**Background**

Spraying contractors need to treat wet, steep or standing crops that a tractor would damage. They buy through farm-machinery dealers and work from a trailer at the field's edge. We want a battery-powered spraying multirotor with eight rotors in four coaxial pairs.

**Goals**

- Carry 150 L of spray. With the spray gear off, lift 180 kg on a sling.
- Take off at no more than 291 kg, and hover at that mass on 46 kW at most.
- Spray 60 L/min in all, with the outermost outlets at least 1.9 m apart.
- Show the pilot in flight how much liquid is left, whatever the product in the tank.
- Work at 10 m/s and ferry a full tank at 20 m/s.
- One person packs it for the road without tools, onto 1.8 x 1.5 m of floor and under 1.2 m high.
- One broken supply lead must not stop the flight controller.

**Constraints**

- 400 aircraft a year, at a dealer price of about 40,000 euros with batteries.
- It runs on the 67.5 V packs that dealers stock: 264 x 135 x 330 mm, 15 kg, 38 Ah, 500 A continuous and 850 A for 10 s. They stand upright and latch at the sides.
- It works in pesticide mist, dew and dust from 5 to 40 °C, and is hosed down after use.
- The maker is a light-metal and plastics workshop. It has no composite lay-up and cannot heat-treat castings.

---

**What 291 kg asks of each corner**

1. **Thrust.** Hover takes 291 x 9.81 = 2,855 N, or 714 N a pair. I size each pair for 1,223 N, a reserve of 1.7 for gusts and climbs.
2. **Mass budget.** A 180 kg sling load leaves 111 kg. With about 17 kg of spray gear, the budget is 128 kg ready to fly, without liquid.

**Propellers that meet 46 kW and still pack**

3. **1,778 mm propellers.** Ideal hover power falls in step with diameter. At 1,500 mm the same losses would cost 46 x 1,778/1,500 = 55 kW. Rotor axes stand 2,086 and 1,960 mm apart, and since the upper rotors lean inward, neighbouring circles clear by about 160 mm.
4. **Direct drive.** Hover needs 29 N m at 1,580 rpm from each motor, and full thrust 50 N m at 2,040 rpm. The bought stator and magnets give 40 N m rated and 62 peak, so no reducer is needed. A sealed 6004 bearing, held between a shoulder and a circlip, takes each rotor's 612 N thrust either way up.
5. **Canted motors.** The two motors of a pod lean 3 degrees opposite ways. In hover that gives each motor 357 N x sin 3° x 1.43 m = 27 N m of yaw, on top of the 29 N m reaction torque.
6. **Folding blades.** A rigid 1,778 mm propeller would fit the 1.8 m side only with its shaft in the middle, and the folded arms' shafts stand well off it. Each blade swings on a hardened 14 mm sleeve. PA6-GF30 alone would be far too flexible, so it is moulded over a forged 7075 spar.

**Arms that fold sideways**

7. **Upright hinge pins.** Fixed arms would keep the rotor axes 2.09 m apart, more than the 1.8 m of floor. Arms folding down would need 772 mm plus the pod below the pin, but the arm plane stands only 753 mm up. So the front arms swing back and the rear arms forward. The front pins stand 67 mm further in, so that the arms pass each other.
8. **Tubes.** Without lay-up, the arms are 7075-T6 tube, 55 mm across. The stub's wall is 4 mm: 1,223 N x 1.036 m / 7,620 mm³ = 166 MPa at the socket, a third of its yield. The outer tube's wall is 2.5 mm. The pegging screws and cable holes are centred on the tube's sides, at the neutral axis for lift.
9. **Hinge.** Thrust gives 1,223 x 0.772 = 944 N m at the front pin, and the arm's own weight brings it to about 840. The tongue needs a tempered alloy, so it is forged in 6061-T6. The fork's deep pocket suits casting. Plain 11 mm cheeks may see about 100 MPa at the edges of the pin holes, near the untempered metal's yield. Bosses 8 mm high make them 19 mm thick round the pin: 100 x 11/19 = 58 MPa.
10. **Lock.** A gate closes a ring round the tongue's collar. A cam lever, 12 degrees past dead centre, keeps it shut, and a sprung catch must be pulled before the lever lifts. A threaded ring would need turning at four arms and would collect grit.
11. **Leads through the hinge.** They wrap a 22.5 mm drum. Folding draws (22.5 + 4.5) mm x 2.33 rad = 63 mm of each 9 mm lead, which two loose turns in the outer tube supply.

**A frame round two batteries**

12. **Two packs.** Hover draws 46 kW / 67.5 V = 680 A, too much for one pack. Full thrust takes 1,620 A of their 1,700 A short-time rating. Neither may carry over 850/1,620 = 52% of it, so their sharing must be measured and full thrust limited to suit.
13. **Closed side beams.** An open channel would twist under diagonal rotor loads. The beams are extruded 6061 boxes, 74 mm wide, with corners bonded and screwed into their ends.
14. **Supply.** Front and rear bus boxes each feed four controllers. The flight controller has a fused feed and a converter from each box, joined through diodes.

**Liquid that is weighed, placed and spread**

15. **Tank.** Rotation-moulded HDPE holds 158 L to the brim. A blow mould would cost too much for 400 tanks. Four load cells weigh it; a float would read wrongly on slopes. Three level stays stop its swing without carrying its weight.
16. **Flow.** Two 35 L/min pumps feed four atomizers. Each valve drops (1.05 m³/h / 1.1)² = 0.9 bar of the pumps' 3 bar.
17. **Booms.** Two 20 mm tubes place the discs under the rear rotors, whose wash drives the droplets down. The booms fold forward and latch at both ends.
18. **Legs.** Each side is one bent 30 mm tube, splayed for stability and tied across by two crossbars.

**Making**

- Motor bases, bells and controller cases, 3,200 a year each: die-cast A380, with draft; the motor pieces' seats are then turned.
- Forks, pods, sockets and brackets: investment-cast A356. Their wax tools cost less than dies at these numbers.
- Tongues and spars: forged, for strength.
- Side beams and corners: extruded, sawn and drilled in jigs.
- Hubs, plates and lids: flat laser-cut sheet, without dies.
- Blades, shells and holders: injection-moulded, with draft.
- Bought: stators, magnets, bearings, pumps, atomizer motors, valves, sensors, packs, plugs and springs.

**Assembly and service**

1. Bond and screw the frame; fit bus boxes, pack sockets and cradles.
2. Hang the tank with its pumps and open control box.
3. Fit legs, crossbars, booms and stays; plug in the spray leads and close the box.
4. Build the motors and outer arms, then pin the arms and fit the locks.
5. Draw finished leads out through the arms, click their contacts into the plugs, and fit the controllers. Bus plugs go in last.
6. Fit nose, blades and packs.

For service, the strainer draws out behind the drain cap, and the control box's cover comes off with its leads in place.

**Check against the brief**

- **150 L within 291 kg: missed.** The tank holds it, but I estimate 140 kg dry without cables, against the 128 kg budget. The feeders' copper adds 16 x 1.2 m x 0.22 kg/m = 4 kg. That leaves 147 L at most, less the other wiring and what thicker blade screws and a sump guard add. This is the price of metal and nylon where laminate would be lighter. Question to the buyer: is what remains enough?
- **180 kg slung: missed.** About 164 kg remains within 291 kg, and there is no sling point yet. The side beams need a load hook that the pilot can release, and its weight comes off the 164 kg, as does that of the other wiring and the thicker blade screws. Would the buyer accept what remains?
- **46 kW hover: to be tested.** Shaft power is 8 x 29 N m x 165 rad/s = 38 kW, which leaves 8 kW for losses. Two packs then last 5.13 kWh / 46 kW = 6.7 minutes, with no landing reserve.
- **60 L/min: to be tested.** The pumps are rated at 70.
- **Outlets 1.9 m apart: met,** at about 2.15 m.
- **Liquid reading: to be tested** in flight. The cells give kilograms, so the display must divide by each mix's density.
- **10 m/s: to be tested. 20 m/s full: missed** on present estimates. The blade screws see about 70 MPa alternating against a limit of 64, and 55 at 15 m/s. The blade screws and their sleeves must be thicker, to a size worked out from the loads of a strain-gauge flight; hubs and spar eyes grow with them. Full-tank speed stays at 15 m/s until they are fitted.
- **Packed size: met.** Of the 1.8 x 1.5 m it takes about 1.6 x 1.24 m with the blades, which stand out past the 1.3 m over the pods. The radar's top is then the highest point, at about 1,040 mm of 1,200.
- **One person, no tools: missed so far.** Folding is by hand, but 144 - 30 = 114 kg without packs is too much to lift onto a trailer: it needs clip-on wheels and a ramp.
- **One broken supply lead: to be tested.** The two feeds cover a break up to the hub board; the last leads, from there to the flight controller, have to be unplugged one at a time.
- **Dealers' packs: size and hover met,** with two, at 680/2 = 340 of 500 A each. Full thrust is open until their sharing is known.
- **Mist, dew, dust, heat and hosing: to be tested.** The electronics are gasketed.
- **400 a year: not shown.** The processes suit it, but the workshop's hours for each aircraft must be added up.
- **Price: not costed.** Quotes and hours must be set against the 40,000 euros before release. Laser-cut flats, wax tools, the rotation-moulded tank and pieces shared between corners serve it.

Other weak spots:

- Between rest and full thrust, the edges of the fork's pin holes swing by 58/2 = 29 MPa either way. Untempered A356 should bear about 40 at that mean load, but castings scatter, so the fork needs a fatigue test.
- No switch reports an open arm lock. Each lock needs switches in series that block arming until the arm lies in the ring, the gate is shut on it and the catch has snapped in, at the cost of four more leads.
- The frame's twist, estimated near 14 Hz, needs a ground test.
- The drain cap clears level ground by only about 54 mm. Stones and stubble can reach it, so the sump needs a guard.

**Arms and blades that must not let go**

The model that follows doesn't yet have the lock switches, thicker blade screws, sump guard, loading wheels or load hook. The first four hold up release, as does the fork's fatigue test; the hook holds up only slinging.

design.py (build123d, millimetres) builds the pieces and their assembly, and ends with product, the parts list, where each made piece names the folder of its shop programs. Its other words: bodies: what moves as one, the first standing still; joins: how the copies of a body hold; joints: a tree, each at 0 in the pose drawn; stops: copies that meet at the end of a range; cables: drawn only; order: each copy with the way it comes from, and how far; show: about six seconds of the product at work; bends: pressed aside as the other moves; yearly: how many are made in a year; spec: the ratings, loads, sizes and flows of such a product; drives: what moves each axis; tools: tool points with their payload; balances: it walks, flies, swims or balances. Part 1 of 5:

FILE: design.py
"""Coaxial spraying octocopter: 150 L tank, four folding arms, eight 70 inch propellers, two folding spray booms."""
from collections import defaultdict
from functools import cache
from math import asin, atan, atan2, copysign, cos, degrees, dist, hypot, radians, sin, sqrt, tan

from build123d import *


CUT, COMMON = Mode.SUBTRACT, Mode.INTERSECT
X, Y, Z = Vector(1, 0, 0), Vector(0, 1, 0), Vector(0, 0, 1)
BOTH = (1, -1)
FRONT, REAR = -1, 1
PITCH = {3: 0.5, 4: 0.7, 5: 0.8, 6: 1, 8: 1.25, 10: 1.5}
CORE_DRILL = {3: 2.5, 4: 3.3, 5: 4.2, 6: 5, 8: 6.8, 10: 8.5}
CLEAR = {3: 3.4, 4: 4.5, 5: 5.5, 6: 6.6, 8: 9, 10: 10.5}


def polar(radius, angle):
    return radius * cos(radians(angle)), radius * sin(radians(angle))


def corners(u, v):
    return [(a * u, b * v) for a in BOTH for b in BOTH]


def drilled(at, along, d, depth, **more):
    return {"at": Vector(at), "along": Vector(along).normalized(), "d": d, "depth": depth, **more}


def tapped(at, along, size, length):
    """A thread of that length, drilled three pitches deeper."""
    return drilled(at, along, CORE_DRILL[size], length + 3 * PITCH[size], tap=size, tap_depth=length)


def reamed(at, along, d, length):
    return drilled(at, along, round(d - 0.3, 1), length + 2, ream=d)


# ---- Layout. Airframe coordinates: origin in the middle of the arm plane, nose toward -y.
ARM_PLANE, NOSE_UP = 753, 1.8
ROTOR_X, ROTOR_Y, SPREAD = 1043, 980, 40
ARM_ROOT = 1115                           # rotor axis to the frame corner
ARM_REACH = {FRONT: 772, REAR: 705}       # rotor axis to the hinge pin; the front pins stand 67 further in so that the folded arms pass each other
ARM_FOLD, CLIPPED_FOLD = 133.7, 126.3
POD_LEAN, POD_RISE, MOTOR_CANT = 5, 6, 3
ROTOR_PARKED = {FRONT: 88.5, REAR: 97}
ROTOR_STOWED = {(FRONT, 1): 12, (FRONT, -1): -5, (REAR, 1): -12, (REAR, -1): 16}      # each folded pair clears its neighbour; the rear ones then stand out past the 1300 over the pods
STOCK, CENTRE_HOLE, LEAD_IN = 0.4, 3, 0.8      # machining stock on castings; depth of a lathe centre; chamfer at each tube's seat
SHELL_GAP = 0.4                           # each half of a split housing stops so far short of the middle, so that its screws can clamp

# ---- Motor
SPIGOT_D, SPIGOT_L, SPIGOT_PLAY = 100, 17, 0.06
SKIRT_R, SKIRT_TOP, VENTS, VENT_R = 71.5, 14, 36, 64
LEAD_D, LEAD_R, LEAD_ANGLES = 8, 62, (-82, -70, -58)
BEARING_BORE, BEARING_D, BEARING_W, BEARING_TOP = 20, 42, 12, 50      # ISO 15 size 6004, sealed both sides; of its 20 to 36 microns of C4 play the tight seats take 19
BEARING_SEAT, FLOATING_SEAT, WAVE_H = BEARING_D - 0.02, BEARING_D + 0.02, 2.5      # N7 under the propeller; G7 at the nut, where a wave spring sets the preload
CIRCLIP_D, CIRCLIP_T, CIRCLIP_GROOVE = 44.5, 1.75, 1.85      # DIN 472 for a 42 bore: with the shoulder it takes the thrust of an upright or an inverted motor
FLOAT, BOSS_END = 0.3, -4                 # a second one keeps the floating bearing and its spring in the base while the rotor is out
STATOR_BORE, STATOR_D, STATOR_Z, STATOR_L, SLOTS, POLES = 80, 124, 22, 32, 36, 42
CAN_D, CAN_BORE, CAN_Z, BELL_Z, CAN_SEAM = 138, 132, 17, 62, (55, 1, 0.5)      # the seam's height, width and depth
BELL_R, BELL_FACE, BELL_TOP, VANES, SPOKES = 72, 65, 72, 30, 6
COVER_D, COVER_T = 158, 2
SHAFT_HEAD, SHAFT_PILOT, SHAFT_THREAD, SHAFT_END = 28, 14, 16, -13
HUB_Z, HUB_T, HUB_SCREWS = BELL_TOP + COVER_T, 12, corners(9, 26)
MOTOR_SCREW_ANGLES, MOTOR_SCREW_Z, MOTOR_SCREW_R = (45, 135, 225, 315), -9, 54.5      # countersunk: their cones carry thrust and torque without slip
BASE_HOLES = [tapped((*polar(SPIGOT_D / 2, a), MOTOR_SCREW_Z), (*polar(-1, a), 0), 6, 9.5) for a in MOTOR_SCREW_ANGLES]
BELL_HOLES = [tapped((x, y, BELL_TOP), -Z, 6, 16) for x, y in HUB_SCREWS]

# ---- Propeller
PROP_D, BLADE_PIVOT, ROOT_W, ROOT_T, ROOT_L, BUSH_D = 1778, 38, 40, 16, 32, 16
FRICTION_T, CLAMP_T, WASHER_T = 1, 6, 4
PIVOT_D, PIVOT_PILOT, BLADE_SPRING = 14, 2.8, 4.2      # each blade swings on a steel sleeve that its screw clamps into the hub
PIVOT_L = round(PIVOT_PILOT + 2 * FRICTION_T + ROOT_T + CLAMP_T + BLADE_SPRING)
BLADE_Z = HUB_Z + HUB_T + FRICTION_T + ROOT_T / 2
BLADE_L = PROP_D / 2 - BLADE_PIVOT
# from the pivot: station, leading edge, trailing edge, pitch angle, thickness
BLADE_ROWS = [(ROOT_L - 4, 19, -19, 0, 15), (55, 21, -27, 7, 14.5), (90, 27, -50, 15, 13), (135, 31, -65, 21.5, 12), (200, 31, -65, 20, 11), (300, 29, -59, 16.5, 9.5),
              (420, 26, -52, 13, 7.8), (540, 23, -44, 11, 6.6), (660, 19, -37, 9, 5.8), (760, 15, -31, 8, 5.2), (825, 10, -27, 7, 4.8), (BLADE_L, 0, -24, 7, 3.6)]
BLADE_EDGE, CAMBER = 1.3, 0.035           # edges thick enough to fill in the mould
SPAR_EDGE, SPAR_NOSE = 2.2, 0.7           # the spar runs to the last station but one, and outboard it keeps to the front half of the chord
SPAR_SPANS = [(0.11, 0.89), (0.1, 0.87), (0.07, 0.79), (0.06, 0.77), (0.06, 0.75), (0.06, 0.68), (0.07, 0.56), (0.08, 0.5), (0.1, 0.48), (0.12, 0.48), (0.15, 0.5)]      # shares of the chord at each station
BLADE_SKINS = [1.2, 2.5, 3.2, 3, 2.8, 2.4, 1.9, 1.5, 1.3, 1.2, 1.2]      # nylon over the spar's crown
SPAR_BLEND = 12                           # the spar's eye fills the root, and from here it runs into the first station without a step
_stop = (HUB_SCREWS[0][0] - BLADE_PIVOT, HUB_SCREWS[0][1])
BLADE_FOLD = round(degrees(atan2(_stop[1], _stop[0]) - asin((ROOT_W / 2 + 5) / hypot(*_stop))), 1)      # the root meets a hub screw's head
CLAMP_HOLES = [reamed((s * BLADE_PIVOT, 0, CLAMP_T), -Z, PIVOT_D + 0.05, CLAMP_T + 4) for s in BOTH]
HUB_HOLES = [*(tapped((s * BLADE_PIVOT, 0, HUB_T), -Z, 10, HUB_T + 3) for s in BOTH), reamed((0, 0, HUB_T), -Z, SHAFT_PILOT, HUB_T + 4),
             *(drilled((x, y, HUB_T), -Z, CLEAR[6], HUB_T + 3) for x, y in HUB_SCREWS)]

# ---- Arm: x runs outward along the tube; the arm folds toward +y
TUBE_D, TUBE_WALL, STUB_WALL, TUBE_SEAT = 55, 2.5, 4, 55.2      # walls and bonded seats
PEG_SEAT, PEG_BOSS = 33, 11               # a screw in each casting pegs its bonded tube
SOCKET_L, SOCKET_W, SOCKET_BOLT, SOCKET_COLLAR, SOCKET_PEG = 79, 86, 32, 24, 28
SOCKET_DOWELS, DOWEL_D, DOWEL_L = (23.5, -23.5), 4, 12      # on one diagonal: they clock the arm
PIN_Y, PIN_D, CHEEK, FORK_H, FORK_BACK, FORK_END, FORK_SEAT, FORK_PEG = 14, 16, 32, 43, -69, -146, -72, -128
PIN_THREAD, PIN_WASHER, HINGE_BUSH_L, PIN_BOSS, PIN_SEAT = 12, 2.5, 17, 40, 51      # bosses thicken the fork's cheeks from 11 to 19 round the pin
DRUM_R, SLACK_R, SLACK_PITCH = 22.5, 21.5, 125      # folding draws 63 of each lead round the drum; two loose turns in the outer tube hold 80
RING_X0, RING_X1, COLLAR_D, RING_R = 46, 75, 70, 44
RING_MID, EAR_W, EAR_R, LOCK_Z = (RING_X0 + RING_X1) / 2, 8, 8, 52
LINK_Y, LINK_L, LINK_SLOT, LEVER_SLOT, CAST_PLAY, LOCK_PIN_SEAT = 18, 55, 4, 7.2, 0.5, 5.97
BARREL_D, BARREL_FLAT, LOCK_SPRING_D, LOCK_SPRING, REST_H, REST_STEM = 12, 4.6, 14, 2.5, 2, 4
BRIDGE_Y, BRIDGE_Z, BRIDGE_TOP, RAMP_TOP, RAMP_FOOT = 23.8, 56.5, 63, 26.2, 31.2      # as the lever shuts, the ramp on the gate's bridge pushes the safety catch back
CATCH_Z, CATCH_TIP, CATCH_FACE, CATCH_PULL = BRIDGE_Z - 2.9, RAMP_FOOT - 2.8, 60, 5      # which then snaps 2.8 under the bridge
CAM_R, CAM_THROW, CAM_PAST = 11, 1.5, 12  # shut, the cam stands so many degrees past dead centre
CAM_OFFSET = polar(CAM_THROW, -CAM_PAST)
CAM_Y = -EAR_R - REST_H - CAM_R - CAM_OFFSET[0]
EAR_HOOK = [(-EAR_R - REST_H - 0.6, LOCK_Z + 6), (-EAR_R - REST_H - 0.6, LOCK_Z + 4.5), (-EAR_R, LOCK_Z + 4.2)]      # a tight cam can't slip up over it
_bridge = (BRIDGE_Y - LINK_Y, BRIDGE_TOP - LOCK_Z)
GATE_OPEN, LINK_OPEN, LEVER_OPEN = 120, round(180 - degrees(atan2(_bridge[1], _bridge[0]) + asin(3 / hypot(*_bridge))), 1), 100
BARREL_R, TONGUE_H, TONGUE_FACE, TONGUE_SEAT, TONGUE_END, TONGUE_PEG, SLEEVE_D = 21, 30.4, 45, 60, 138, 108, 62
TONGUE_WAY, WAY_H, TONGUE_BORE = 27, 21, 44      # the cables have the tongue's inside up to here
FORGE_DRAFT, FORGE_STOCK, TONGUE_SHOULDER = 3, 1, 43
TONGUE_PARTING = Plane((TONGUE_FACE, 0, 0), z_dir=(*polar(1, FORGE_DRAFT), 0))      # the collar's forged face
POD_D, POD_BORE, POD_SEAT, POD_MOUTH, POD_FLOOR, POD_PEG, POD_PAD = 110, 98, 64, -92, 40, -66, 56
CLIP_T, CLIP_H, CLIP_Z, CLIP_SPAN, CLIP_JAW, CLIP_TIP, CLIP_FLOOR = 14, 51, -11.5, 115, 34, 131, 4.6
LINER_T, LINER_R, LINER_MOUTH = 6, 30.5, TUBE_D - 3      # the folded neighbour passes the lips with about 100 N
CLIP_SCREWS = [(y, s * z) for s in BOTH for y, z in ((-19, 31.5), (0, 36.5), (19, 31.5))]
CLEAT_ANGLE, CLEAT_H, CLEAT_PITCH, CLEAT_SCREWS = 121, 13, 13, (18, -30)
WHIP_AT = 997
STUB_L = {end: ARM_ROOT - 2 - reach + FORK_SEAT for end, reach in ARM_REACH.items()}
OUTER_L = {end: reach - TONGUE_SEAT + POD_FLOOR for end, reach in ARM_REACH.items()}
REST_X = (RING_X0 + EAR_W / 2, RING_X1 - EAR_W / 2)
SOCKET_HOLES = [tapped((0, PEG_SEAT, SOCKET_PEG), -Y, 5, 7.5), *(reamed((-u, u, 0), Z, DOWEL_D + 0.05, 7) for u in SOCKET_DOWELS)]
FORK_HOLES = [reamed((0, PIN_Y, PIN_SEAT), -Z, PIN_D, 2 * PIN_SEAT + 3), tapped((FORK_PEG, PEG_SEAT, 0), -Y, 5, 7.5),
              *(reamed((RING_X1, 0, s * LOCK_Z), -X, LOCK_PIN_SEAT, RING_X1 - RING_X0 + 2) for s in BOTH),
              *(drilled((x, -EAR_R, s * LOCK_Z), Y, REST_STEM - 0.25, 3.6, ream=REST_STEM - 0.03) for x in REST_X for s in BOTH)]
TONGUE_HOLES = [reamed((0, PIN_Y, TONGUE_H), -Z, PIN_D + 2, 2 * TONGUE_H + 4), tapped((TONGUE_PEG, PEG_SEAT, 0), -Y, 5, 7.5)]
GATE_HOLES = [reamed((6, 0, -LOCK_Z), -X, 6.05, 15), reamed((14.5, LINK_Y, LOCK_Z), -X, LOCK_PIN_SEAT, 31)]
LEVER_HOLES = [reamed((14.5, CAM_Y, LOCK_Z), -X, BARREL_D + 0.08, 32), tapped((0, CATCH_FACE, CATCH_Z), -Y, 10, 18)]

# ---- Speed controller: x along the arm
ESC_AT = {FRONT: -177, REAR: -153}
ESC_L, ESC_W, ESC_STEP, ESC_NOSE, ESC_H, ESC_WALL, ESC_FLOOR, ESC_FINS, LID_T = 160, 90, 56, 62, 32, 2.5, 29, 40, 3
GASKET_T, GASKET_GAP, HATCH_T = 1, 0.8, 2      # the hatch's rubber, free and squeezed
BOX_FOAM, BOX_GAP = 2, 1.3                # closed-cell foam gaskets, free and squeezed
LID_STOP, LID_STOP_Y = (6, 3), 42.3       # the case stands on the lid with a foot beside each screw; its foam loads the rim with 0.25 N/mm and bows the lid by 0.07 at most
SADDLE_X, SADDLE_W, SADDLE_H, SADDLE_T = (-73, 49), 66, 88, 10
ESC_SCREWS, ESC_INLET, INLET_D = [(x, s * 37) for x in SADDLE_X for s in BOTH], -42, 30
ESC_BOARD, ESC_BOARD_X, ESC_BOARD_SCREWS = (110, 80), -12, [(x, s * y) for x, y in ((-63, 36), (39, 26)) for s in BOTH]
INLET_PLUG, INLET_SOCKET, INLET_FACE, INLET_PIN, INLET_PITCH, INLET_SIGNALS = (30, 26), (22, 24), 13.2, 7, 11.6, -9
CONTACT_D, COMMAND_D, COMMAND_Y, CONTACT_BACK, CONTACT_LANCE = 9, 6, 8.5, -16, -3      # the leads' outer ends are slim enough for every sleeve and bush on their way
PHASE_PAD, PHASE_PAD_X, PHASE_SCREW, LUG_T = (7.4, 12), 38.7, 51, 2
HATCH_X, HATCH, HATCH_SCREWS = 46, (32, 58), [(46 + x, y) for x, y in corners(12, 25)]
LEAD_PITCH, LEAD_Z, BOARD_T = 14.5, 17, 1.6
ESC_BOARD_Z = ESC_FLOOR - 1.2             # the transistors lie between board and case, their cooled tops 0.45 from it
ESC_PARTS_Z, TRANSISTOR_X, TRANSISTOR_H = ESC_BOARD_Z - BOARD_T, (0, 11.2), 0.75
ESC_HOLES = [*(tapped((x, y, ESC_BOARD_Z), Z, 3, 6) for x, y in ESC_BOARD_SCREWS), *(tapped((x, y, ESC_FINS), -Z, 3, 6.5) for x, y in HATCH_SCREWS),
             *(drilled((ESC_L / 2, k * LEAD_PITCH, LEAD_Z), -X, 11, 8) for k in (-1, 0, 1))]
SADDLE_HOLES = [tapped((a * SADDLE_W / 2, b * ESC_SCREWS[0][1], SADDLE_T / 2), -a * X, 4, 11) for a, b in corners(1, 1)]

# ---- Frame
WEB_X, WEB_T, FLANGE_W, BEAM_TOP, BEAM_FOOT, FOOT_T, CORNER_H = 146, 4, 35, 45, -58, 8.3, 79.6
BEAM_W, BEAM_WALL, BEAM_ROOM, SPANNER_HOLE = 74, 3, CORNER_H / 2 + 0.3, 18      # each side beam is a closed box that takes the frame's twist, with 100 N/mm at a rotor; the corners are bonded and screwed into its ends
SPLAY = 0.275                             # the legs lean out by this much for each millimetre of drop
ARM_WAY = Vector(*polar(1, SPREAD), 0)
ARM_SIDE = Z.cross(ARM_WAY)
CORNER_AT = Vector(ROTOR_X, ROTOR_Y, 0) - ARM_WAY * ARM_ROOT
CABLE_WAYS, CABLE_WAY_D, WAY_SLEEVE_L = (12.5, -12.5), 22, 68
CROSS_Y0, CROSS_Y1, CROSS_END, CROSS_WALL, BUSHED_HOLE = 248, 300, 12, 5, 16
DUCT_X, DUCT_Y = 164, 160                 # thin leads pass the packs inside the side beams
CORNER_SCREWS, CROSS_SCREWS = [(202, 28), (202, -28)], [(258, 28), (258, -28), (283, 12), (283, -12)]
CRADLE_T, CRADLE_Y0, CRADLE_Y1, CRADLE_TOP, CRADLE_SHELF, CRADLE_FOOT = 4, -176, 143, 38, -180, 95
CRADLE_BOLTS = [(y, z) for y in (-135, 122) for z in (22, -22)]
PACK_W, PACK_T, PACK_H, PACK_Y = 264, 135, 330, (-74, 74)
GUIDE_W, GUIDE_T, GUIDE_Z, GUIDE_SCREWS = 12, 15, (-170, -50), (-150, -75)
LATCH_Y, LATCH_Z, PLUG_X, PLUG_SCREW = 30, -120, -164, 36
BUS_BOX, BUS_BAR, BUS_Y, BUS_SCREW, BUS_RIM, BUS_COVER_T, BUS_FIXING = (200, 72, 12), (176, 20, 6), 15, 110, 40, 3, 69
BUS_MAIN, BUS_BRANCH, BUS_FEEDERS, BUS_POSTS = 11.5, 34.5, (57.5, 80.5), [(x, s * 30) for x in (-94, 0, 94) for s in BOTH]
BUS_CONTACTS = {"Feeder": (6, 8, 15), "Main": (8, 12, 19)}      # stud, pin and plug
BUS_TERMINALS = {s * x: "Main" if x == BUS_MAIN else "Feeder" for x in (BUS_MAIN, BUS_BRANCH, *BUS_FEEDERS) for s in BOTH}
PIN_COLLAR, PIN_L, PLUG_L, FUSE_L = 3, 16, 40, 70
SPACER_AT, DECK_SCREWS, REAR_RADAR_SCREW, REAR_RADAR_EAR = corners(112, 24), [(x, -272) for x in (-112, -40, 40, 112)], 30, 3.5

# ---- Nose: each facet is given by three of its points, and is mirrored
NOSE_WALL, NOSE_INSIDE, MASK_BACK, MASK_NOTCH, HOOD_HEM = 2.5, (0, -320, 0), -289, -333, 47
RIM = [(80, -449, 56), (152, -399, 62.5), (201, -341.3, 70)]
CHEEK_LINE = [(80, -429, -59), (138, -388, -58), (180, -340, -57)]
MASK_FACETS = [((0, -449, 56), RIM[0], CHEEK_LINE[0]), (RIM[0], RIM[1], CHEEK_LINE[0]), (RIM[1], RIM[2], CHEEK_LINE[1]), (RIM[2], (205, -289, 77), CHEEK_LINE[2]),
               ((0, -429, -59), CHEEK_LINE[0], (62, -394, -92)), (CHEEK_LINE[0], CHEEK_LINE[1], (62, -394, -92)), (CHEEK_LINE[1], (186, -330, -57), (155, -292, -94)),
               ((0, -394, -92), (62, -394, -92), (149, -289, -95))]
KEEL_FACETS = [((0, -421, -64), (40, -421, -64), (40, -392, -105)), ((0, -392, -105), (40, -392, -105), (48, -289, -126)), ((60, -392, -88), (45, -392, -105), (50, -289, -126)),
               ((0, -421, -64), (40, -421, -64), (40, -289, -64))]
HOOD_FACETS = [((0, -449, 56), RIM[0], (62, -439, 81)), (RIM[0], RIM[1], (66, -436, 82)), (RIM[1], RIM[2], (174, -338, 99)), ((203, -333, 74), (205, -230, 82), (184, -262, 109)),
               (RIM[2], (205, -230, 70), (202, -341.3, 40)), ((0, -439, 81), (62, -439, 81), (143, -318, 105)), ((0, -203, 47), (100, -203, 47), (100, -208, 150)), ((205, -262, 47), (146, -203, 47), (144, -205, 110))]
DOME_FACETS = [((0, -436, 81), (58, -436, 81), (103, -330, 146)), ((58, -436, 81), (103, -322, 149), (143, -322, 104)), ((103, -322, 149), (143, -322, 104), (103, -230, 149)),
               ((0, -300, 150), (90, -300, 150), (90, -230, 150)), ((0, -207, 100), (100, -207, 100), (100, -210, 150)), ((0, -300, 70), (90, -300, 70), (90, -230, 70)),
               ((0, -432, 70), (40, -432, 70), (40, -432, 90)), ((143, -290, 104), (98, -205, 104), (100, -290, 150))]
RADAR_Y, RADAR_Z, RADAR_D, RADAR_H, RADAR_SCREWS = -274, 164, 92, 115, [polar(32, a) for a in (30, 150, 270)]
ANTENNA_X, ANTENNA_Y, ANTENNA_Z, ANTENNA_H = 163, -262, 120, 65
LIDAR_W, LIDAR_Z, CAMERA_W, CAMERA_Z, GROUND_RADAR = 102, (-37, 43), 40, (-99, -64), (60, 52, -320)
CHEEK_SLOT = 40, 12, 98, -322             # length, width and place of the vent under one cheek
PLATE_Y, PLATE_T, DECK_T, HOOD_SEAT, CAMERA_LEAD_Z = -350, 4, 4, 109, -52
MASK_SCREWS, HOOD_SCREWS = [(s * x, z) for s in BOTH for x, z in ((160, 24), (106, -72))], [(s * x, y) for s in BOTH for x, y in ((83, -368), (88, -232))]
MASK_CREASES, CREASE_W, CREASE_DEPTH = [((188, 46), (173, -48)), ((129, -68), (110, -84))], 2, 0.6      # down each side, and beside the lower screws
SENSOR_SCREWS = {"Lidar": corners(38, 24), "Camera": [(12, -70), (-12, -70)], "Ground radar": [(29, -82), (-29, -82)]}
HUB_BOARD, HUB_AT, HUB_BOARD_SCREWS, STANDOFF = (148, 74), (0, -258), corners(70, 33), 10
HUB_COVER, HUB_COVER_H, HUB_COVER_WALL, HUB_EAR, HUB_EAR_T, HUB_SEAL_T = (157, 83), 24.5, 2.5, 84, 3.5, 2
HUB_ROWS, HUB_FEED, HUB_PLUGS = (-29, 29), 5.5, [16.5 + 11 * k for k in range(5)]
HUB_SOCKETS = {"Lidar": 58, "Camera": 47, "Flight controller": 16, "Top radar": -15, "Radio": -30, "Ground radar": -48}
FLIGHT_PLUGS = [HUB_SOCKETS["Flight controller"] + 15.5 * k for k in (-1, 0, 1)]
MODULES = {"Flight controller": ((28, -340), (70, 56, 26)), "Radio": ((-46, -340), (50, 56, 20))}

# ---- Landing gear: each hoop lies in a plane that leans out by SPLAY
LEG_D, LEG_WALL, LEG_BEND, LEG_PLANE = 30, 2.5, 60, 151
LEG_TOP_Y, LEG_RAKE = {FRONT: -242, REAR: 173}, {FRONT: 0.22, REAR: 0.435}      # in the hoop's plane
LEG_SOCKET_L, LEG_END, LEG_BOLT, LEG_FOOT_T, LEG_SCREWS = 128, 40, 112, 7, [(x, y) for x in (9.5, -9.5) for y in (30, 50)]
SKID_HUMP, HUMP_H = (-185, -80, 112, 212), 66
CROSSBAR_WALL, CROSSBAR_Z = 2, {FRONT: -249, REAR: -538}
TEE_D, TEE_BRANCH, TEE_SLEEVE, TEE_LUG, TEE_BOLT = 37, 110, (-78, 42), 4.4, 21.5
TEE_CROSS, TEE_BOSS = -52, 19             # a bolt through tee and crossbar takes the legs' spread
LAMP_Z, FLOWMETER_X, FLOWMETER_LEAN = -411, 190, 45      # the meters lean back, clear of the tank's tail
PLUG_STAND, PLUGS = 16, {"Payload signal plug": (-72, 44, 0), "Payload plug": (-22, 22, 15), "Payload return plug": (1, 26, 15)}
BRACKET_BOLT, CROSSBAR_BOLT = 42, -54
LEG_TILT = degrees(atan(SPLAY))
LEG_SEAT_Z = (BEAM_FOOT + SPLAY * (LEG_PLANE - WEB_X)) / (1 + SPLAY ** 2)

# ---- Tank, 158 L to the brim: each face is its outward direction and a point on it
TANK_WALL, TANK_R, TANK_BLEND, TANK_SIDE, TANK_PANEL, TANK_FLOOR, TANK_WAIST, TANK_TOP, TAIL_TOP = 3.5, 12, 6, 450, -258, -610, -420, -230, -160
TANK_TAPER = Vector(*polar(1, 16), 0)
TANK_SHOULDER = Vector(1, 0.287, 0.2), Vector(424, 15, TANK_TOP)
TANK_BODIES = {
    "belly": [(X, (TANK_SIDE, 0, 0)), (-Y, (0, -246, 0)), (Z, (0, 0, -283)), ((1, 0, -1), (TANK_SIDE, 0, -428)), ((0, -1, -1.9), (0, -246, -488)), (-Z, (0, 0, -550)),
              (TANK_TAPER, (TANK_SIDE, 35, 0)), ((1, 0.29, -0.9), (330, 35, -550)), ((0, 1, 0.45), (0, 250, -283)), ((0, 0.2, -1), (0, 60, -550)), ((0, 1, -0.3), (0, 312, TANK_WAIST)), TANK_SHOULDER],
    "keel": [((1, 0, -0.02), (182, 0, TANK_WAIST)), (-Y, (0, TANK_PANEL, 0)), (Z, (0, 0, -279)), ((0, -1, -1.6), (0, TANK_PANEL, -515)), (-Z, (0, 0, TANK_FLOOR)),
             ((1, 0, -0.45), (132, 0, TANK_FLOOR)), ((1, 0.4, -0.5), (132, -20, TANK_FLOOR)), ((0, 1, -1.6), (0, 100, TANK_FLOOR)), ((0, 1, -0.02), (0, 215, TANK_WAIST))],
    "front hump": [((1, 0, 0.2), (428, 0, TANK_TOP)), ((0, -1, 0.15), (0, -136, TANK_TOP)), ((0, 1, 0.15), (0, 72, TANK_TOP)), (Z, (0, 0, TANK_TOP)), (-Z, (0, 0, -315)), ((1, 0.3, 0.26), (418, 15, TANK_TOP))],
    "rear hump": [((1, 0.3, 0.26), (418, 15, TANK_TOP)), ((0, -1, 0.15), (0, 124, TANK_TOP)), ((0, 1, 0.45), (0, 220, TANK_TOP)), (Z, (0, 0, TANK_TOP)), (-Z, (0, 0, -315))],
    "tail": [((1, 0, 0.2), (170, 0, TAIL_TOP)), ((0, 1, 0.05), (0, 530, TAIL_TOP)), ((0, -1, 0.15), (0, 159, TAIL_TOP)), (Z, (0, 0, TAIL_TOP)), ((0, 0.25, -1), (0, 200, -508)), ((1, 0, -0.05), (222, 0, TANK_WAIST)),
             ((0, 1, -0.6), (0, 543, TANK_WAIST)), ((1, 0, 0.75), (148, 0, TAIL_TOP))]}
TANK_LOBE = [(X, (TANK_SIDE - 3, 0, 0)), ((-1, -0.5, 0), (328, -279, 0)), (-Y, (0, -279, 0)), ((0, -1, 0.8), (0, -279, -320)), (Z, (0, 0, -287)), ((1, 0, -1), (TANK_SIDE - 3, 0, -428)),
             ((0, -1, -1.9), (0, -279, -474)), (Y, (0, -200, 0)), ((1, -0.5, 0), (TANK_SIDE - 3, -262, 0))]
KEEL_GROOVES, KEEL_GROOVE_R, KEEL_GROOVE_DEPTH = (22, 64), 6, 2.5      # down the keel's front slope
NECK_Y, NECK_D, NECK_H, FILLER_D, CAP_WALL = 425, 110, 26, 100, 3
VENT_Y, VENT_D = -105, 14                 # the front hump's air can't reach the filler
RAIL_D, RAIL_Z, RAIL_Y = {FRONT: 22, REAR: 30}, -253, {FRONT: -160, REAR: 98}      # the rear rail takes nine tenths of the liquid and sags 4
STRAP_T, STRAP_SCREWS, INSERT_FLANGE, INSERT_D = 4, (-72, -117), 3, {5: 10, 8: 14}
CELL_SCREWS = (-92, -122)
# Three level stays with ball ends keep the tank from swinging and leave its weight to the load cells; 1 g sideways is 1.1 kN in the front one
STAY_TANK, STAY_BAR, STAY_EYE, STAY_SADDLE = {FRONT: (85, -228), REAR: (270, 180)}, {FRONT: -85, REAR: 140}, 12, 3
STAYS = {"Front": (1, FRONT), "Right": (1, REAR), "Left": (-1, REAR)}
BOX_W, BOX_H, BOX_D, BOX_Z, BOX_WALL, BOX_BACK_T = 306, 190, 30, -413, 2.5, 3
APRON_H = 12
SEAL_W, SEAL_H, SEAL_T = 212, 14.5, 10    # the foam under the apron is squeezed to 10.8
BOX_EARS, BOX_EAR_T, BOX_SCREWS, BREATHER = corners(161, 77), 3, [(122, -52), (-122, -52)], (-35, -62)      # two screws inside keep the back on the tank while the cover is off
BOX_EAR_HOLE = 6                          # wide enough for the scatter of the moulding's shrinkage
SPRAY_BOARD, SPRAY_BOARD_SCREWS, SPRAY_PLUGS, SPRAY_FAN = (200, 110), corners(94, 49), (95, -48), 0.7
SPRAY_BOARD_RESTS = [(s * x, y) for s in BOTH for x, y in ((38, -39), (86, -6))]
SIDE_LEADS, BOTTOM_LEADS = {1: (52, 34, 18, 5, -10, -30), -1: (18, 5, -12)}, (84, 61, 46, 30)
LEAD_CLIP_AT, LEAD_CLIP_EYE = (-254, -205, -488 - 41 / 1.9), (14, 4)      # on the belly's front slope, for the left rear load cell's lead
COMB_AT, COMB_SCREW = (0, -182, -562.5), 108
PUMP_Y, PUMP_Z, PUMP_PORT, PORT_D, OUTLET_D, TEE_SCREWS, DRAIN_Z = 32, -38, 44, 48, 50, corners(34, 32), -52      # z from the tee's flange

# ---- Booms: x runs out along the boom from its hinge
BOOM_AT, BOOM_LEAN, BOOM_SWEEP, BOOM_FOLD = Vector(335, 439, -520), 8.5, 28, 107
BOOM_D, BOOM_WALL, BOOM_SEAT, BOOM_END, KNUCKLE_W, KNUCKLE_L, KNUCKLE_BOLT, BOOM_EAR = 20, 2.5, 40, 700, 30, 96, 76, 9.5
BOOM_SLEEVE, BOOM_SPRING, SPRING_SEAT = 10, 4, 2      # the springs press through the upper ear on the washers, whatever the slot's cast width, and keep the boom from rattling
BOOM_HUB_R, LATCH_PIN, LATCH_PULL = 26, 6, 6      # a sprung pin in the bracket's back drops into the knuckle, spread and folded; 3 g on the boom is 1.8 kN on it
HOSE_CLIPS, HOSE_D, HOSE_Y, BRANCH_X = (158, 266), 14, 19.2, (392, 424)
HOLDER_T, HOLDER_WALL, ATOMIZER_D, SOCKET_R = 18, 2.5, 50, 28
# outline; top of the motor; sleeve on the tube; screws; valve
HOLDERS = {"outer": dict(outline=[(668, 15), (700, 36, 20), (786, 36, 20), (856, -14, 8), (856, -34), (808, -34), (778, -17, 20), (668, -17)], motor=(835, -24), sleeve=(616, 702),
                         screws=[(626, -15, 9), (656, -15, 9), (714, 22, 18), (778, 22, 18), (792, -8, 18)], valve=(748, -17)),
           "inner": dict(outline=[(552, -4), (592, -4), (594, -24, 10), (654, -46, 8), (654, -66), (606, -66), (592, -54, 10), (544, -54, 6)], motor=(634, -57), sleeve=(548, 594),
                         screws=[(558, 15, 9), (584, 15, 9), (570, -21, 18), (596, -41, 18)], valve=(564, -54))}


# ================================================================ features

def block(x0, x1, y0, y1, z0, z1, mode=Mode.ADD):
    add(Solid.make_box(abs(x1 - x0), abs(y1 - y0), abs(z1 - z0), Plane((min(x0, x1), min(y0, y1), min(z0, z1)))), mode=mode)


def round_bar(a, b, d, d_end=None):
    way = Vector(b) - Vector(a)
    plane = Plane(Vector(a), z_dir=way)
    return Solid.make_cylinder(d / 2, way.length, plane) if d_end is None else Solid.make_cone(d / 2, d_end / 2, way.length, plane)


def rod(a, b, d, d_end=None, mode=Mode.ADD):
    add(round_bar(a, b, d, d_end), mode=mode)


def outline(points, plane=Plane.XY):
    """A sketch through (u, v) or (u, v, corner radius)."""
    with BuildSketch(plane) as sketch:
        Polygon(*(p[:2] for p in points), align=None)
        for u, v, radius in (p for p in points if len(p) == 3):
            fillet(sketch.vertices().sort_by_distance((u, v, 0))[0], radius)
    face = sketch.sketch.face()
    return face if face.normal_at().dot(plane.z_dir) > 0 else -face


def pad(w, h, radius, plane=Plane.XY, at=(0, 0)):
    return outline([(at[0] + a * w / 2, at[1] + b * h / 2, *([radius] if radius else [])) for a, b in ((1, 1), (-1, 1), (-1, -1), (1, -1))], plane)


def revolved(profile, plane=Plane.XY):
    """(radius, height) points turned about the plane's normal."""
    return plane * Solid.revolve(outline(profile, Plane.XZ), 360, Axis.Z)


def turn(profile, plane=Plane.XY, mode=Mode.ADD):
    add(revolved(profile, plane), mode=mode)


def drill(holes):
    """Drilled, reamed and tapped holes; their depth is to the drill's point, a reamed one's to its shoulder."""
    tools = []
    for hole in holes:
        core, depth = hole["d"] / 2, hole["depth"] + 0.3 * hole["d"] * ("ream" in hole)
        wide, length = (hole["tap"] / 2, hole["tap_depth"]) if "tap" in hole else (hole.get("ream", hole["d"]) / 2, depth - 0.6 * core - 0.5)
        step = [(wide, length), (core, length)] if wide != core else []
        sink = hole.get("countersink", 0) / 2
        mouth = [(sink, -0.01), (wide, sink - wide)] if sink else [(wide, -0.01)]
        tools.append(revolved([(0, -0.01), *mouth, *step, (core, depth - 0.6 * core), (0, depth)], Plane(hole["at"], z_dir=hole["along"])))
    if tools:
        add(tools, mode=CUT)


def lead_in(mouth, inward, d, size=LEAD_IN):
    rod(mouth, Vector(mouth) + inward * (size + 0.5), d + 2 * size, d - 1, CUT)


def faceted(faces, inset=0.0):
    """The convex solid behind (outward direction, point) faces."""
    solid = Solid.make_box(2000, 2000, 2000, Plane((-1000, -1000, -1000)))
    for way, point in faces:
        way = Vector(way).normalized()
        solid = solid.split(Plane(Vector(point) - way * inset, z_dir=way), keep=Keep.BOTTOM).solid()
    return solid


def paired(faces):
    flip = lambda v: Vector(-Vector(v).X, Vector(v).Y, Vector(v).Z)
    return [*faces, *((flip(way), flip(point)) for way, point in faces if abs(Vector(way).normalized().X) > 1e-6)]


def facets(triples, inside):
    ways = [((Vector(b) - Vector(a)).cross(Vector(c) - Vector(a)), Vector(a)) for a, b, c in triples]
    return paired([(way if way.dot(a - Vector(inside)) > 0 else -way, a) for way, a in ways])


def plate(points, thickness, holes=(), windows=()):
    """A flat piece: holes are (u, v, diameter), windows are sketches."""
    with BuildPart() as piece:
        extrude(points if isinstance(points, Face) else outline(points), thickness)
        for u, v, d in holes:
            with Locations((u, v)):
                Hole(d / 2)
        for window in windows:
            extrude(window, thickness, mode=CUT)
    return piece.part


def tube(d, wall, length, holes=()):
    with BuildPart() as piece:
        with BuildSketch(Plane.YZ):
            Circle(d / 2)
            Circle(d / 2 - wall, mode=CUT)
        extrude(amount=length)
        drill(holes)
    return piece.part


def mirrored(shape, plane):
    with BuildPart() as piece:
        add(shape)
        mirror(about=plane, mode=Mode.REPLACE)
    return piece.part


# ================================================================ standard parts

CAP_HEAD = {3: (5.5, 2.5), 4: (7, 3), 5: (8.5, 4), 6: (10, 5), 8: (13, 6), 10: (16, 8)}
BUTTON_HEAD = {3: (5.7, 1.65, 2), 4: (7.6, 2.2, 2.5), 5: (9.5, 2.75, 3), 6: (10.5, 3.3, 4), 8: (14, 4.4, 5), 10: (17.5, 5.5, 6)}
SUNK_HEAD = 2.24
NUTS = {"ISO10511 M4": (4, 7, 5), "ISO10511 M5": (5, 8, 6.2), "ISO10511 M6": (6, 10, 7), "ISO10511 M8": (8, 13, 9.2), "ISO4035 M8": (8, 13, 4), "ISO4035 M12": (12, 18, 6), "ISO4035 M16x1.5": (16, 24, 8), "M12x1.5": (12, 17, 5)}


def hexagon(across, z0, z1, mode=Mode.ADD):
    extrude(outline([polar(across / sqrt(3), 60 * k) for k in range(6)], Plane.XY.offset(z0)), z1 - z0, mode=mode)


def screw_size(code):
    return tuple(float(v) for v in code.split()[1].lstrip("M").split("x"))


def make_screw(code):
    d, length = screw_size(code)
    shank = [(0, -length), (d / 2 - 0.5, -length), (d / 2, 0.5 - length), (d / 2, 0)]
    with BuildPart() as screw:
        if code.startswith("ISO4762"):
            (head, key), high = CAP_HEAD[d], d
            turn([*shank, (head / 2, 0), (head / 2, 0.9 * d), (head / 2 - 0.1 * d, d), (0, d)])
        elif code.startswith("ISO7380"):
            head, high, key = BUTTON_HEAD[d]
            turn([*shank, (head / 2, 0), (head / 2, 0.2 * high), (0.42 * head, 0.6 * high), (0.65 * key, high), (0, high)])
        elif code.startswith("ISO10642"):
            turn([*shank[:-1], (d / 2, (1 - SUNK_HEAD) * d / 2), (SUNK_HEAD * d / 2, 0), (0, 0)])
            key, high = BUTTON_HEAD[d][2], -d / 3
        else:
            head, high, key = 1.88 * d, 0.83 * d, 0.6 * d
            turn([(0, -length), (0.35, -length), (d / 2, 0.8 * d - length), (d / 2, 0), (head / 2, 0), (head / 2, 0.55 * high), (0.34 * head, high), (0, high)])
        hexagon(key, min(high / 2, high), max(high, 0), CUT)
    return screw.part


def make_nut(code):
    d, across, high = NUTS[code]
    with BuildPart() as nut:
        metal, corner = high * (0.75 if "10511" in code else 1), across * 0.06
        hexagon(across, 0, metal)
        turn([(0, 0), (across / 2, 0), (0.6 * across, 1.3 * corner), (0.6 * across, metal - 1.3 * corner), (across / 2, metal), (0, metal)], mode=COMMON)
        rod((0, 0, 0), (0, 0, high), across - 0.8)
        Hole(d / 2)
    return nut.part


def make_ring(bore, d, high):
    with BuildPart() as ring:
        turn([(bore / 2, 0), (d / 2, 0), (d / 2, high), (bore / 2, high)])
    return ring.part


def make_spacer(size, length, stud):
    with BuildPart() as spacer:
        hexagon(1.75 * size, 0, length)
        rod((0, 0, 0), (0, 0, -stud), size)
        rod((0, 0, length), (0, 0, length - 2 * size), size, mode=CUT)
    return spacer.part


def make_dowel(d, length):
    with BuildPart() as dowel:
        turn([(0, 0), (d / 2 - 0.5, 0), (d / 2, 0.8), (d / 2, length - 0.8), (d / 2 - 0.5, length), (0, length)])
    return dowel.part


# ================================================================ motor and propeller

def spoke(r0, r1, z_wide, z_narrow, wide, narrow):
    """A radial rib along x with draft on all sides."""
    lean = abs(wide - narrow) / 2
    return Solid.make_loft([pad(r1 - r0, wide, 0, Plane.XY.offset(z_wide), ((r0 + r1) / 2, 0)).outer_wire(), pad(r1 - r0 - 2 * lean, narrow, 0, Plane.XY.offset(z_narrow), ((r0 + r1) / 2, 0)).outer_wire()])


@cache
def motor_base_casting():
    seat, spigot, stator = BEARING_D / 2 - STOCK, SPIGOT_D / 2 + STOCK, STATOR_BORE / 2 + STOCK
    low, high, top = BEARING_W + WAVE_H - STOCK, BEARING_TOP - BEARING_W + STOCK, STATOR_Z + STATOR_L
    with BuildPart() as base:
        turn([(seat, BOSS_END), (24.9, BOSS_END), (25.2, 0), (42.6, 0), (43.3, -SPIGOT_L), (spigot, -SPIGOT_L), (spigot + 0.35, -STOCK), (56, -STOCK), (SKIRT_R, 10.5), (SKIRT_R - 0.2, SKIRT_TOP), (SKIRT_R - 2.3, SKIRT_TOP), (SKIRT_R - 2.5, 12),
              (55.5, 3), (stator + 0.9, 3), (stator, top), (37.4, top), (36.2, 3), (25.8, 3), (24.9, top), (seat, top), (seat - 0.4, high), (19, high), (18.2, BEARING_TOP / 2), (18.6, low), (seat - 0.4, low)])
        with PolarLocations(0, SPOKES):
            add(spoke(22, 39, 2, 44, 3.8, 2))
        vent = Solid.extrude_taper(pad(8, 4, 1.5, Plane((VENT_R, 0, 1), x_dir=(*polar(1, 20), 0), z_dir=Z)), 12 * Z, 1.5)      # cooling air comes in here
        add([vent.rotate(Axis.Z, angle) for angle in range(0, 360, 360 // VENTS) if abs(angle - 290) > 20], mode=CUT)
        add([round_bar((*polar(LEAD_R, angle), -1), (*polar(LEAD_R, angle), 13), LEAD_D + 1.6, LEAD_D + 0.8) for angle in LEAD_ANGLES], mode=CUT)
    return base.part


def make_motor_base():
    with BuildPart() as base:
        add(motor_base_casting())
        seat, spigot, stator, top = BEARING_SEAT / 2, (SPIGOT_D - SPIGOT_PLAY) / 2, STATOR_BORE / 2 - 0.03, STATOR_Z + STATOR_L
        loose, floor = FLOATING_SEAT / 2, BEARING_W + WAVE_H
        turn([(0, BOSS_END - 1), (loose + 1.5, BOSS_END - 1), (loose, BOSS_END + 0.5), (loose, floor), (0, floor)], mode=CUT)
        turn([(0, top + 1), (seat + 1.5, top + 1), (seat, top - 0.5), (seat, BEARING_TOP - BEARING_W), (0, BEARING_TOP - BEARING_W)], mode=CUT)
        for z in (BEARING_TOP, -FLOAT - CIRCLIP_GROOVE):
            rod((0, 0, z), (0, 0, z + CIRCLIP_GROOVE), CIRCLIP_D, mode=CUT)
        turn([(spigot - 1.6, -SPIGOT_L - 1), (spigot, 0.6 - SPIGOT_L), (spigot, 0), (58, 0), (58, -SPIGOT_L - 1)], mode=CUT)
        turn([(stator - 1.5, top + 1), (stator, top - 0.5), (stator, STATOR_Z), (44, STATOR_Z), (44, top + 1)], mode=CUT)
        drill(BASE_HOLES)
    return base.part

def make_circlip():
    with BuildPart() as clip:
        with BuildSketch():
            Circle(CIRCLIP_D / 2 - 0.02)
            Circle(CIRCLIP_D / 2 - 4.1, mode=CUT)
            with Locations((18.9, 7), (18.9, -7)):      # lugs for the pliers
                Circle(3.2)
                Circle(1.25, mode=CUT)
            Circle(CIRCLIP_D / 2 - 0.02, mode=COMMON)
            with Locations((20, 0)):
                Rectangle(12, 9, mode=CUT)
        extrude(amount=CIRCLIP_T)
    return clip.part


def make_stator():
    with BuildPart() as stator:
        turn([(STATOR_BORE / 2, STATOR_Z), (45, STATOR_Z), (45, STATOR_Z + STATOR_L), (STATOR_BORE / 2, STATOR_Z + STATOR_L)])
        with PolarLocations(0, SLOTS):      # one flat-wire coil on each tooth
            block(44, STATOR_D / 2 - 0.1, -3.4, 3.4, STATOR_Z - 4, STATOR_Z + STATOR_L + 4)
    return stator.part


def make_magnet_ring():
    with BuildPart() as ring:
        turn([(CAN_BORE / 2 - 0.6, STATOR_Z), (CAN_BORE / 2 - 0.05, STATOR_Z), (CAN_BORE / 2 - 0.05, STATOR_Z + STATOR_L), (CAN_BORE / 2 - 0.6, STATOR_Z + STATOR_L)])
        with PolarLocations(0, POLES):
            block(STATOR_D / 2 + 0.7, CAN_BORE / 2 - 0.4, -4, 4, STATOR_Z, STATOR_Z + STATOR_L)
    return ring.part


def make_rotor_can():
    with BuildPart() as can:
        turn([(CAN_BORE / 2, CAN_Z), (CAN_D / 2, CAN_Z), (CAN_D / 2, BELL_Z), (CAN_BORE / 2, BELL_Z)])
        chamfer(can.edges().filter_by(GeomType.CIRCLE), 0.5)
        z, width, depth = CAN_SEAM
        turn([(CAN_D / 2 - depth, z), (CAN_D, z), (CAN_D, z + width), (CAN_D / 2 - depth, z + width)], mode=CUT)
    return can.part


@cache
def bell_casting():
    bore, spigot, top = BEARING_BORE / 2 - STOCK, CAN_BORE / 2 + STOCK, BELL_TOP + STOCK
    with BuildPart() as bell:
        turn([(bore, BEARING_TOP - STOCK), (13.3, BEARING_TOP - STOCK), (13.5, 53), (14.6, 54), (15.1, 68.5), (31.8, 68.5), (32, BELL_FACE), (35.5, BELL_FACE), (35, top), (bore - 0.7, top), (bore - 0.7, 70.5)])
        turn([(56, BELL_FACE), (56.2, BELL_Z), (63, BELL_Z), (63.3, 56), (spigot, 56), (spigot + 0.2, BELL_Z - STOCK), (BELL_R - 0.15, BELL_Z - STOCK), (BELL_R, BELL_FACE)])
        with PolarLocations(0, SPOKES):
            add(spoke(13, 64.5, BELL_FACE, 59.5, 5, 4.4))
            add(spoke(13, 33.5, 69, BELL_FACE, 5.4, 5))
        with PolarLocations(0, VANES):      # the cooling fan
            add(spoke(57.5, BELL_R - 0.4, BELL_FACE, BELL_TOP - 0.2, 3, 2.4))
        with PolarLocations(BELL_R - 4.2, SPOKES):      # posts under the cover's rim
            rod((0, 0, BELL_FACE), (0, 0, BELL_TOP - 0.2), 8, 7.4)
        with Locations(*HUB_SCREWS):
            rod((0, 0, 69), (0, 0, 58), 12.6, 11.8)
            turn([(0, 57), (2.35, 57), (1.8, 70.5), (1.8, top + 1), (0, top + 1)], mode=CUT)
    return bell.part


def make_bell():
    with BuildPart() as bell:
        add(bell_casting())
        bore, spigot = BEARING_BORE / 2 - 0.01, CAN_BORE / 2 - 0.03
        turn([(0, 45), (20, 45), (20, BEARING_TOP), (bore + 0.4, BEARING_TOP), (bore, BEARING_TOP + 0.4), (bore, BELL_TOP), (40, BELL_TOP), (40, 80), (0, 80)], mode=CUT)
        turn([(spigot - 1.5, 55), (spigot, 56.5), (spigot, BELL_Z), (75, BELL_Z), (75, 55)], mode=CUT)
        drill(BELL_HOLES)
    return bell.part


def shaft_profile():
    r, thread = BEARING_BORE / 2 + 0.005, SHAFT_THREAD / 2
    return [(thread - 1, SHAFT_END), (thread, SHAFT_END + 1), (thread, 2), (r - 0.5, 2), (r, 2.5), (r, BELL_TOP), (SHAFT_HEAD / 2, BELL_TOP), (SHAFT_HEAD / 2, HUB_Z - 0.2),
            (SHAFT_PILOT / 2 - 0.02, HUB_Z - 0.2), (SHAFT_PILOT / 2 - 0.02, HUB_Z + 7), (SHAFT_PILOT / 2 - 0.8, HUB_Z + 7.8)]


def centred(profile):
    """Closes a shaft's profile, with a centre hole in its first end."""
    return [(0, profile[0][1] + CENTRE_HOLE), (CENTRE_HOLE * tan(radians(30)), profile[0][1]), *profile, (0, profile[-1][1])]


def make_motor_shaft():
    profile = shaft_profile()
    with BuildPart() as shaft:
        turn(centred(profile))
        turn([(6.8, -0.5), (9, -0.5), (9, 2), (6.8, 2)], mode=CUT)      # thread relief
    return shaft.part


def make_cooling_cover():
    with BuildPart() as cover:
        with BuildSketch():
            Circle(COVER_D / 2)
            Circle(SHAFT_HEAD / 2 + 0.2, mode=CUT)
            with Locations(*HUB_SCREWS):
                Circle(CLEAR[6] / 2, mode=CUT)
            with GridLocations(2 * BLADE_PIVOT, 0, 2, 1):      # room for the blade bolts' tips
                Circle(6, mode=CUT)
        extrude(amount=COVER_T)
    return cover.part


def hub_blank():
    with BuildSketch() as sketch:
        SlotCenterToCenter(2 * BLADE_PIVOT, 42)
        RectangleRounded(36, 70, 9)
        fillet([v for v in sketch.vertices() if abs(abs(v.Y) - 21) < 0.1 and abs(v.X) < 20], 4)
    return plate(sketch.sketch.face(), HUB_T)


def make_propeller_hub():
    with BuildPart() as hub:
        add(hub_blank())
        drill(HUB_HOLES)
        with GridLocations(2 * BLADE_PIVOT, 0, 2, 1):
            rod((0, 0, HUB_T - PIVOT_PILOT), (0, 0, HUB_T), PIVOT_D + 0.03, mode=CUT)
    return hub.part


def clamp_blank():
    with BuildSketch() as sketch:
        with Locations((BLADE_PIVOT, 0), (-BLADE_PIVOT, 0)):
            Circle(20)
        Rectangle(2 * BLADE_PIVOT, 26)
        fillet([v for v in sketch.vertices() if abs(abs(v.Y) - 13) < 0.1], 20)
    return plate(sketch.sketch.face(), CLAMP_T)


def make_clamp_plate():
    with BuildPart() as clamp:
        add(clamp_blank())
        drill(CLAMP_HOLES)
    return clamp.part


def make_sleeve(bore, d, length):
    with BuildPart() as sleeve:
        turn([(bore / 2, 0), (d / 2 - 0.4, 0), (d / 2, 0.4), (d / 2, length - 0.4), (d / 2 - 0.4, length), (bore / 2, length)])
    return sleeve.part


def blade_point(row, t, side, skin=0):
    """A share t along the chord: on the back (1), the mean line (0) or the face (-1), or under their skin."""
    x, lead, trail, pitch, thick = row
    root = min(1, pitch / 12) if x < 100 else 1      # the root's even section turns into an aerofoil
    y, full = lead + (trail - lead) * t, root * 2.6 * sqrt(t) * (1 - t) + (1 - root) * (4 * t * (1 - t)) ** 0.4
    depth = BLADE_EDGE + (thick - BLADE_EDGE) * full
    if skin:
        depth = SPAR_EDGE + max(0, thick - 2 * skin - SPAR_EDGE) * max(0, 2 * full - 1)
    return Vector(x, y, y * tan(radians(pitch)) + root * 4 * CAMBER * (lead - trail) * t * (1 - t) + side * depth / 2)


def blade_line(row, side, span=(0, 1), skin=0):
    """From the leading toward the trailing edge."""
    return [blade_point(row, span[0] + (span[1] - span[0]) * (1 - cos(radians(22.5 * k))) / 2, side, skin) for k in range(9)]


def blade_root(w, t, draft):
    with BuildPart() as root:
        with BuildSketch():
            Circle(w / 2)
            Rectangle(ROOT_L - (ROOT_W - w) / 4, w, align=(Align.MIN, Align.CENTER))
        extrude(amount=t / 2, taper=draft, both=True)
    return root.part


def spar_holes():
    """The pivot, and holes that key the skin."""
    keys = [blade_point(row, t, 0) for row in BLADE_ROWS[3:10] for t in ((0.2, 0.42) if row[0] < 500 else (0.3,))]
    return [reamed((0, 0, ROOT_T / 2), -Z, BUSH_D + 0.1, ROOT_T + 2), *(drilled(p + 6 * Z, -Z, 5, 14) for p in keys)]


@cache
def spar_forging():
    sections = []
    for row, span, skin in zip(BLADE_ROWS, SPAR_SPANS, BLADE_SKINS):
        back, mean, face = (blade_line(row, side, span, skin) for side in (1, 0, -1))
        lead, trail = mean[0] + SPAR_NOSE * Y, mean[-1] - SPAR_NOSE * Y
        sections.append(Wire([Edge.make_spline(back), Edge.make_line(back[-1], trail), Edge.make_line(trail, face[-1]), Edge.make_spline(face[::-1]), Edge.make_line(face[0], lead), Edge.make_line(lead, back[0])]))
    with BuildPart() as spar:
        add(blade_root(ROOT_W - 2 * BLADE_SKINS[0], ROOT_T - 2 * BLADE_SKINS[0], 5))
        split(bisect_by=Plane.YZ.offset(SPAR_BLEND), keep=Keep.BOTTOM)
        add(Solid.make_loft([spar.faces().sort_by(Axis.X)[-1].outer_wire(), *sections], ruled=True))
    return spar.part


@cache
def make_spar_ccw():
    with BuildPart() as spar:
        add(spar_forging())
        drill(spar_holes())
    return spar.part


def make_spar_cw():
    return mirrored(make_spar_ccw(), Plane.XZ)


@cache
def blade_outside():
    sections = []
    for row in BLADE_ROWS:
        back, face = blade_line(row, 1), blade_line(row, -1)
        sections.append(Wire([Edge.make_spline(back), Edge.make_line(back[-1], face[-1]), Edge.make_spline(face[::-1]), Edge.make_line(face[0], back[0])]))
    with BuildPart() as blade:
        add(blade_root(ROOT_W, ROOT_T, 1))
        add(Solid.make_loft(sections))
        Hole(BUSH_D / 2 + 0.05)
    return blade.part


@cache
def make_blade_ccw():
    # The spar's eye takes the blade's pull, and in forward flight a flapping moment once a turn
    # Warm and wet, it is free of flutter and divergence to 2800 rpm
    with BuildPart() as blade:
        add(blade_outside())
        add(make_spar_ccw(), mode=CUT)
    return blade.part


def make_blade_cw():
    return mirrored(make_blade_ccw(), Plane.XZ)


# ================================================================ arm

def pegs(*places):
    return [drilled((x, TUBE_D / 2, 0), -Y, CLEAR[5], STUB_WALL + 3) for x in places]


def stub_holes(end):
    return pegs(SOCKET_PEG - 2, STUB_L[end] + FORK_PEG - FORK_SEAT)


def outer_tube_holes(end):
    rotor = OUTER_L[end] - POD_FLOOR
    return [*pegs(TONGUE_PEG - TONGUE_SEAT, rotor + POD_PEG), *(drilled((rotor + ESC_AT[end] + ESC_INLET, s * TUBE_D / 2, 0), -s * Y, INLET_D, 20) for s in BOTH)]


def make_stub_tube(end):
    return tube(TUBE_D, STUB_WALL, STUB_L[end], stub_holes(end))


def make_arm_tube(end):
    return tube(TUBE_D, TUBE_WALL, OUTER_L[end], outer_tube_holes(end))


@cache
def arm_socket_casting():
    bolts, collar = corners(SOCKET_BOLT, SOCKET_BOLT), SOCKET_L - SOCKET_COLLAR
    with BuildPart() as socket:
        with BuildSketch():
            Circle(PEG_SEAT)
            for angle in (45, -45):
                SlotCenterToCenter(2 * hypot(SOCKET_BOLT, SOCKET_BOLT), 15.6, rotation=angle)
        extrude(amount=collar)
        extrude(pad(SOCKET_W, SOCKET_W, 11, Plane.XY.offset(collar)), SOCKET_COLLAR)
        chamfer(socket.faces().sort_by(Axis.Z)[-1].edges(), 2.5)
        with Locations(*((x, y, SOCKET_L) for x, y in bolts)):
            CounterBoreHole(CLEAR[8] / 2, 7.2, 8)
        Hole(TUBE_SEAT / 2 - STOCK)
        lead_in((0, 0, SOCKET_L), -Z, TUBE_SEAT)
    return socket.part


def make_arm_socket():
    with BuildPart() as socket:
        add(arm_socket_casting())
        Hole(TUBE_SEAT / 2)
        drill(SOCKET_HOLES)
    return socket.part


def fork_pocket():
    """The room for the tongue and its collar, open toward +y."""
    back = Vector(*polar(1, ARM_FOLD), 0)
    flank = Vector(0, PIN_Y, 0) + Z.cross(back) * BARREL_R
    stop = [flank + back * ((x - flank.X) / back.X) for x in (-36, -62)]
    with BuildPart() as pocket:
        block(-61, TONGUE_FACE - 0.5, -31, 70, -CHEEK, CHEEK)
        for s in BOTH:      # the tongue's flank meets these ribs when the arm is folded
            extrude(outline([(-62, -32), (-36, -32), (stop[0].X, stop[0].Y), (stop[1].X, stop[1].Y)], Plane.XY.offset(s * 23)), s * 10, mode=CUT)
    return pocket.part


@cache
def fork_casting():
    side = lambda y, x0, x1, h, c: outline([(x0, -h), (x1 - c, -h), (x1, c - h), (x1, h - c), (x1 - c, h), (x0, h)], Plane.XZ.offset(-y))
    tooth = polar(12, GATE_OPEN)
    with BuildPart() as fork:
        loft([side(-39, FORK_BACK + 1, 34, 35, 17), side(-27, FORK_BACK, 43, FORK_H, 4), side(PIN_Y + 12, FORK_BACK, 43, FORK_H, 4), side(36, FORK_BACK + 1, 43, 38, 4)], ruled=True)
        extrude(outline([(-80, -50), (43, -50), (43, 18), (32, 40), (-80, 40)]), 50, both=True, mode=COMMON)
        rod((FORK_END, 0, 0), (FORK_BACK + 1, 0, 0), 64, 67)
        rod((FORK_PEG, 29, 0), (FORK_PEG, PEG_SEAT, 0), PEG_BOSS)
        rod((0, PIN_Y, -PIN_SEAT), (0, PIN_Y, PIN_SEAT), PIN_BOSS)
        for s in BOTH:      # gussets on the socket
            extrude(outline([(FORK_END + 12, 0), (FORK_END + 12, s * 31), (FORK_BACK + 1, s * FORK_H), (FORK_BACK + 1, 0)], Plane.XZ), 3, both=True)
            extrude(outline([(FORK_END + 20, 22), (FORK_BACK + 1, 35), (FORK_BACK + 1, -37), (FORK_END + 20, -22)], Plane.XY.offset(s * 23)), 2.5, both=True)
        with BuildSketch(Plane.YZ.offset(30)):      # the fixed half of the lock ring
            Circle(RING_R)
            Rectangle(60, 120, align=(Align.MIN, Align.CENTER), mode=CUT)
        extrude(amount=RING_X1 - 30)
        for s in BOTH:      # crossed ribs on its back
            rib = outline([(RING_X0 + 2, s * 18), (RING_X0 + 2, s * 23), (RING_X1 - 2, -s * 18), (RING_X1 - 2, -s * 23)], Plane.XZ.offset(34))
            add(Solid.extrude(rib, -20 * Y) & round_bar(RING_X0 * X, RING_X1 * X, 2 * RING_R + 3))
        for x in (RING_X0, RING_X1 - EAR_W):
            for s in BOTH:
                extrude(outline([(0, s * 38), (0, s * LOCK_Z), (tooth[0], s * (LOCK_Z + tooth[1])), *((y, s * z) for y, z in EAR_HOOK), (-EAR_R, s * 38)], Plane.YZ.offset(x)), EAR_W)
                rod((x, 0, s * LOCK_Z), (x + EAR_W, 0, s * LOCK_Z), 2 * EAR_R)
        add(fork_pocket(), mode=CUT)
        rod((TONGUE_FACE - 0.5, 0, 0), (RING_X1, 0, 0), COLLAR_D - 2 * STOCK, mode=CUT)
        rod((FORK_END, 0, 0), (FORK_SEAT, 0, 0), TUBE_SEAT - 2 * STOCK, mode=CUT)
        rod((FORK_SEAT, 0, 0), (-61, 0, 0), 44, mode=CUT)
    return fork.part


def make_hinge_fork():
    with BuildPart() as fork:
        add(fork_casting())
        rod((FORK_END, 0, 0), (FORK_SEAT, 0, 0), TUBE_SEAT, mode=CUT)
        rod((TONGUE_FACE - 0.5, 0, 0), (RING_X1, 0, 0), COLLAR_D, mode=CUT)
        lead_in((FORK_END, 0, 0), X, TUBE_SEAT)
        drill(FORK_HOLES)
    return fork.part
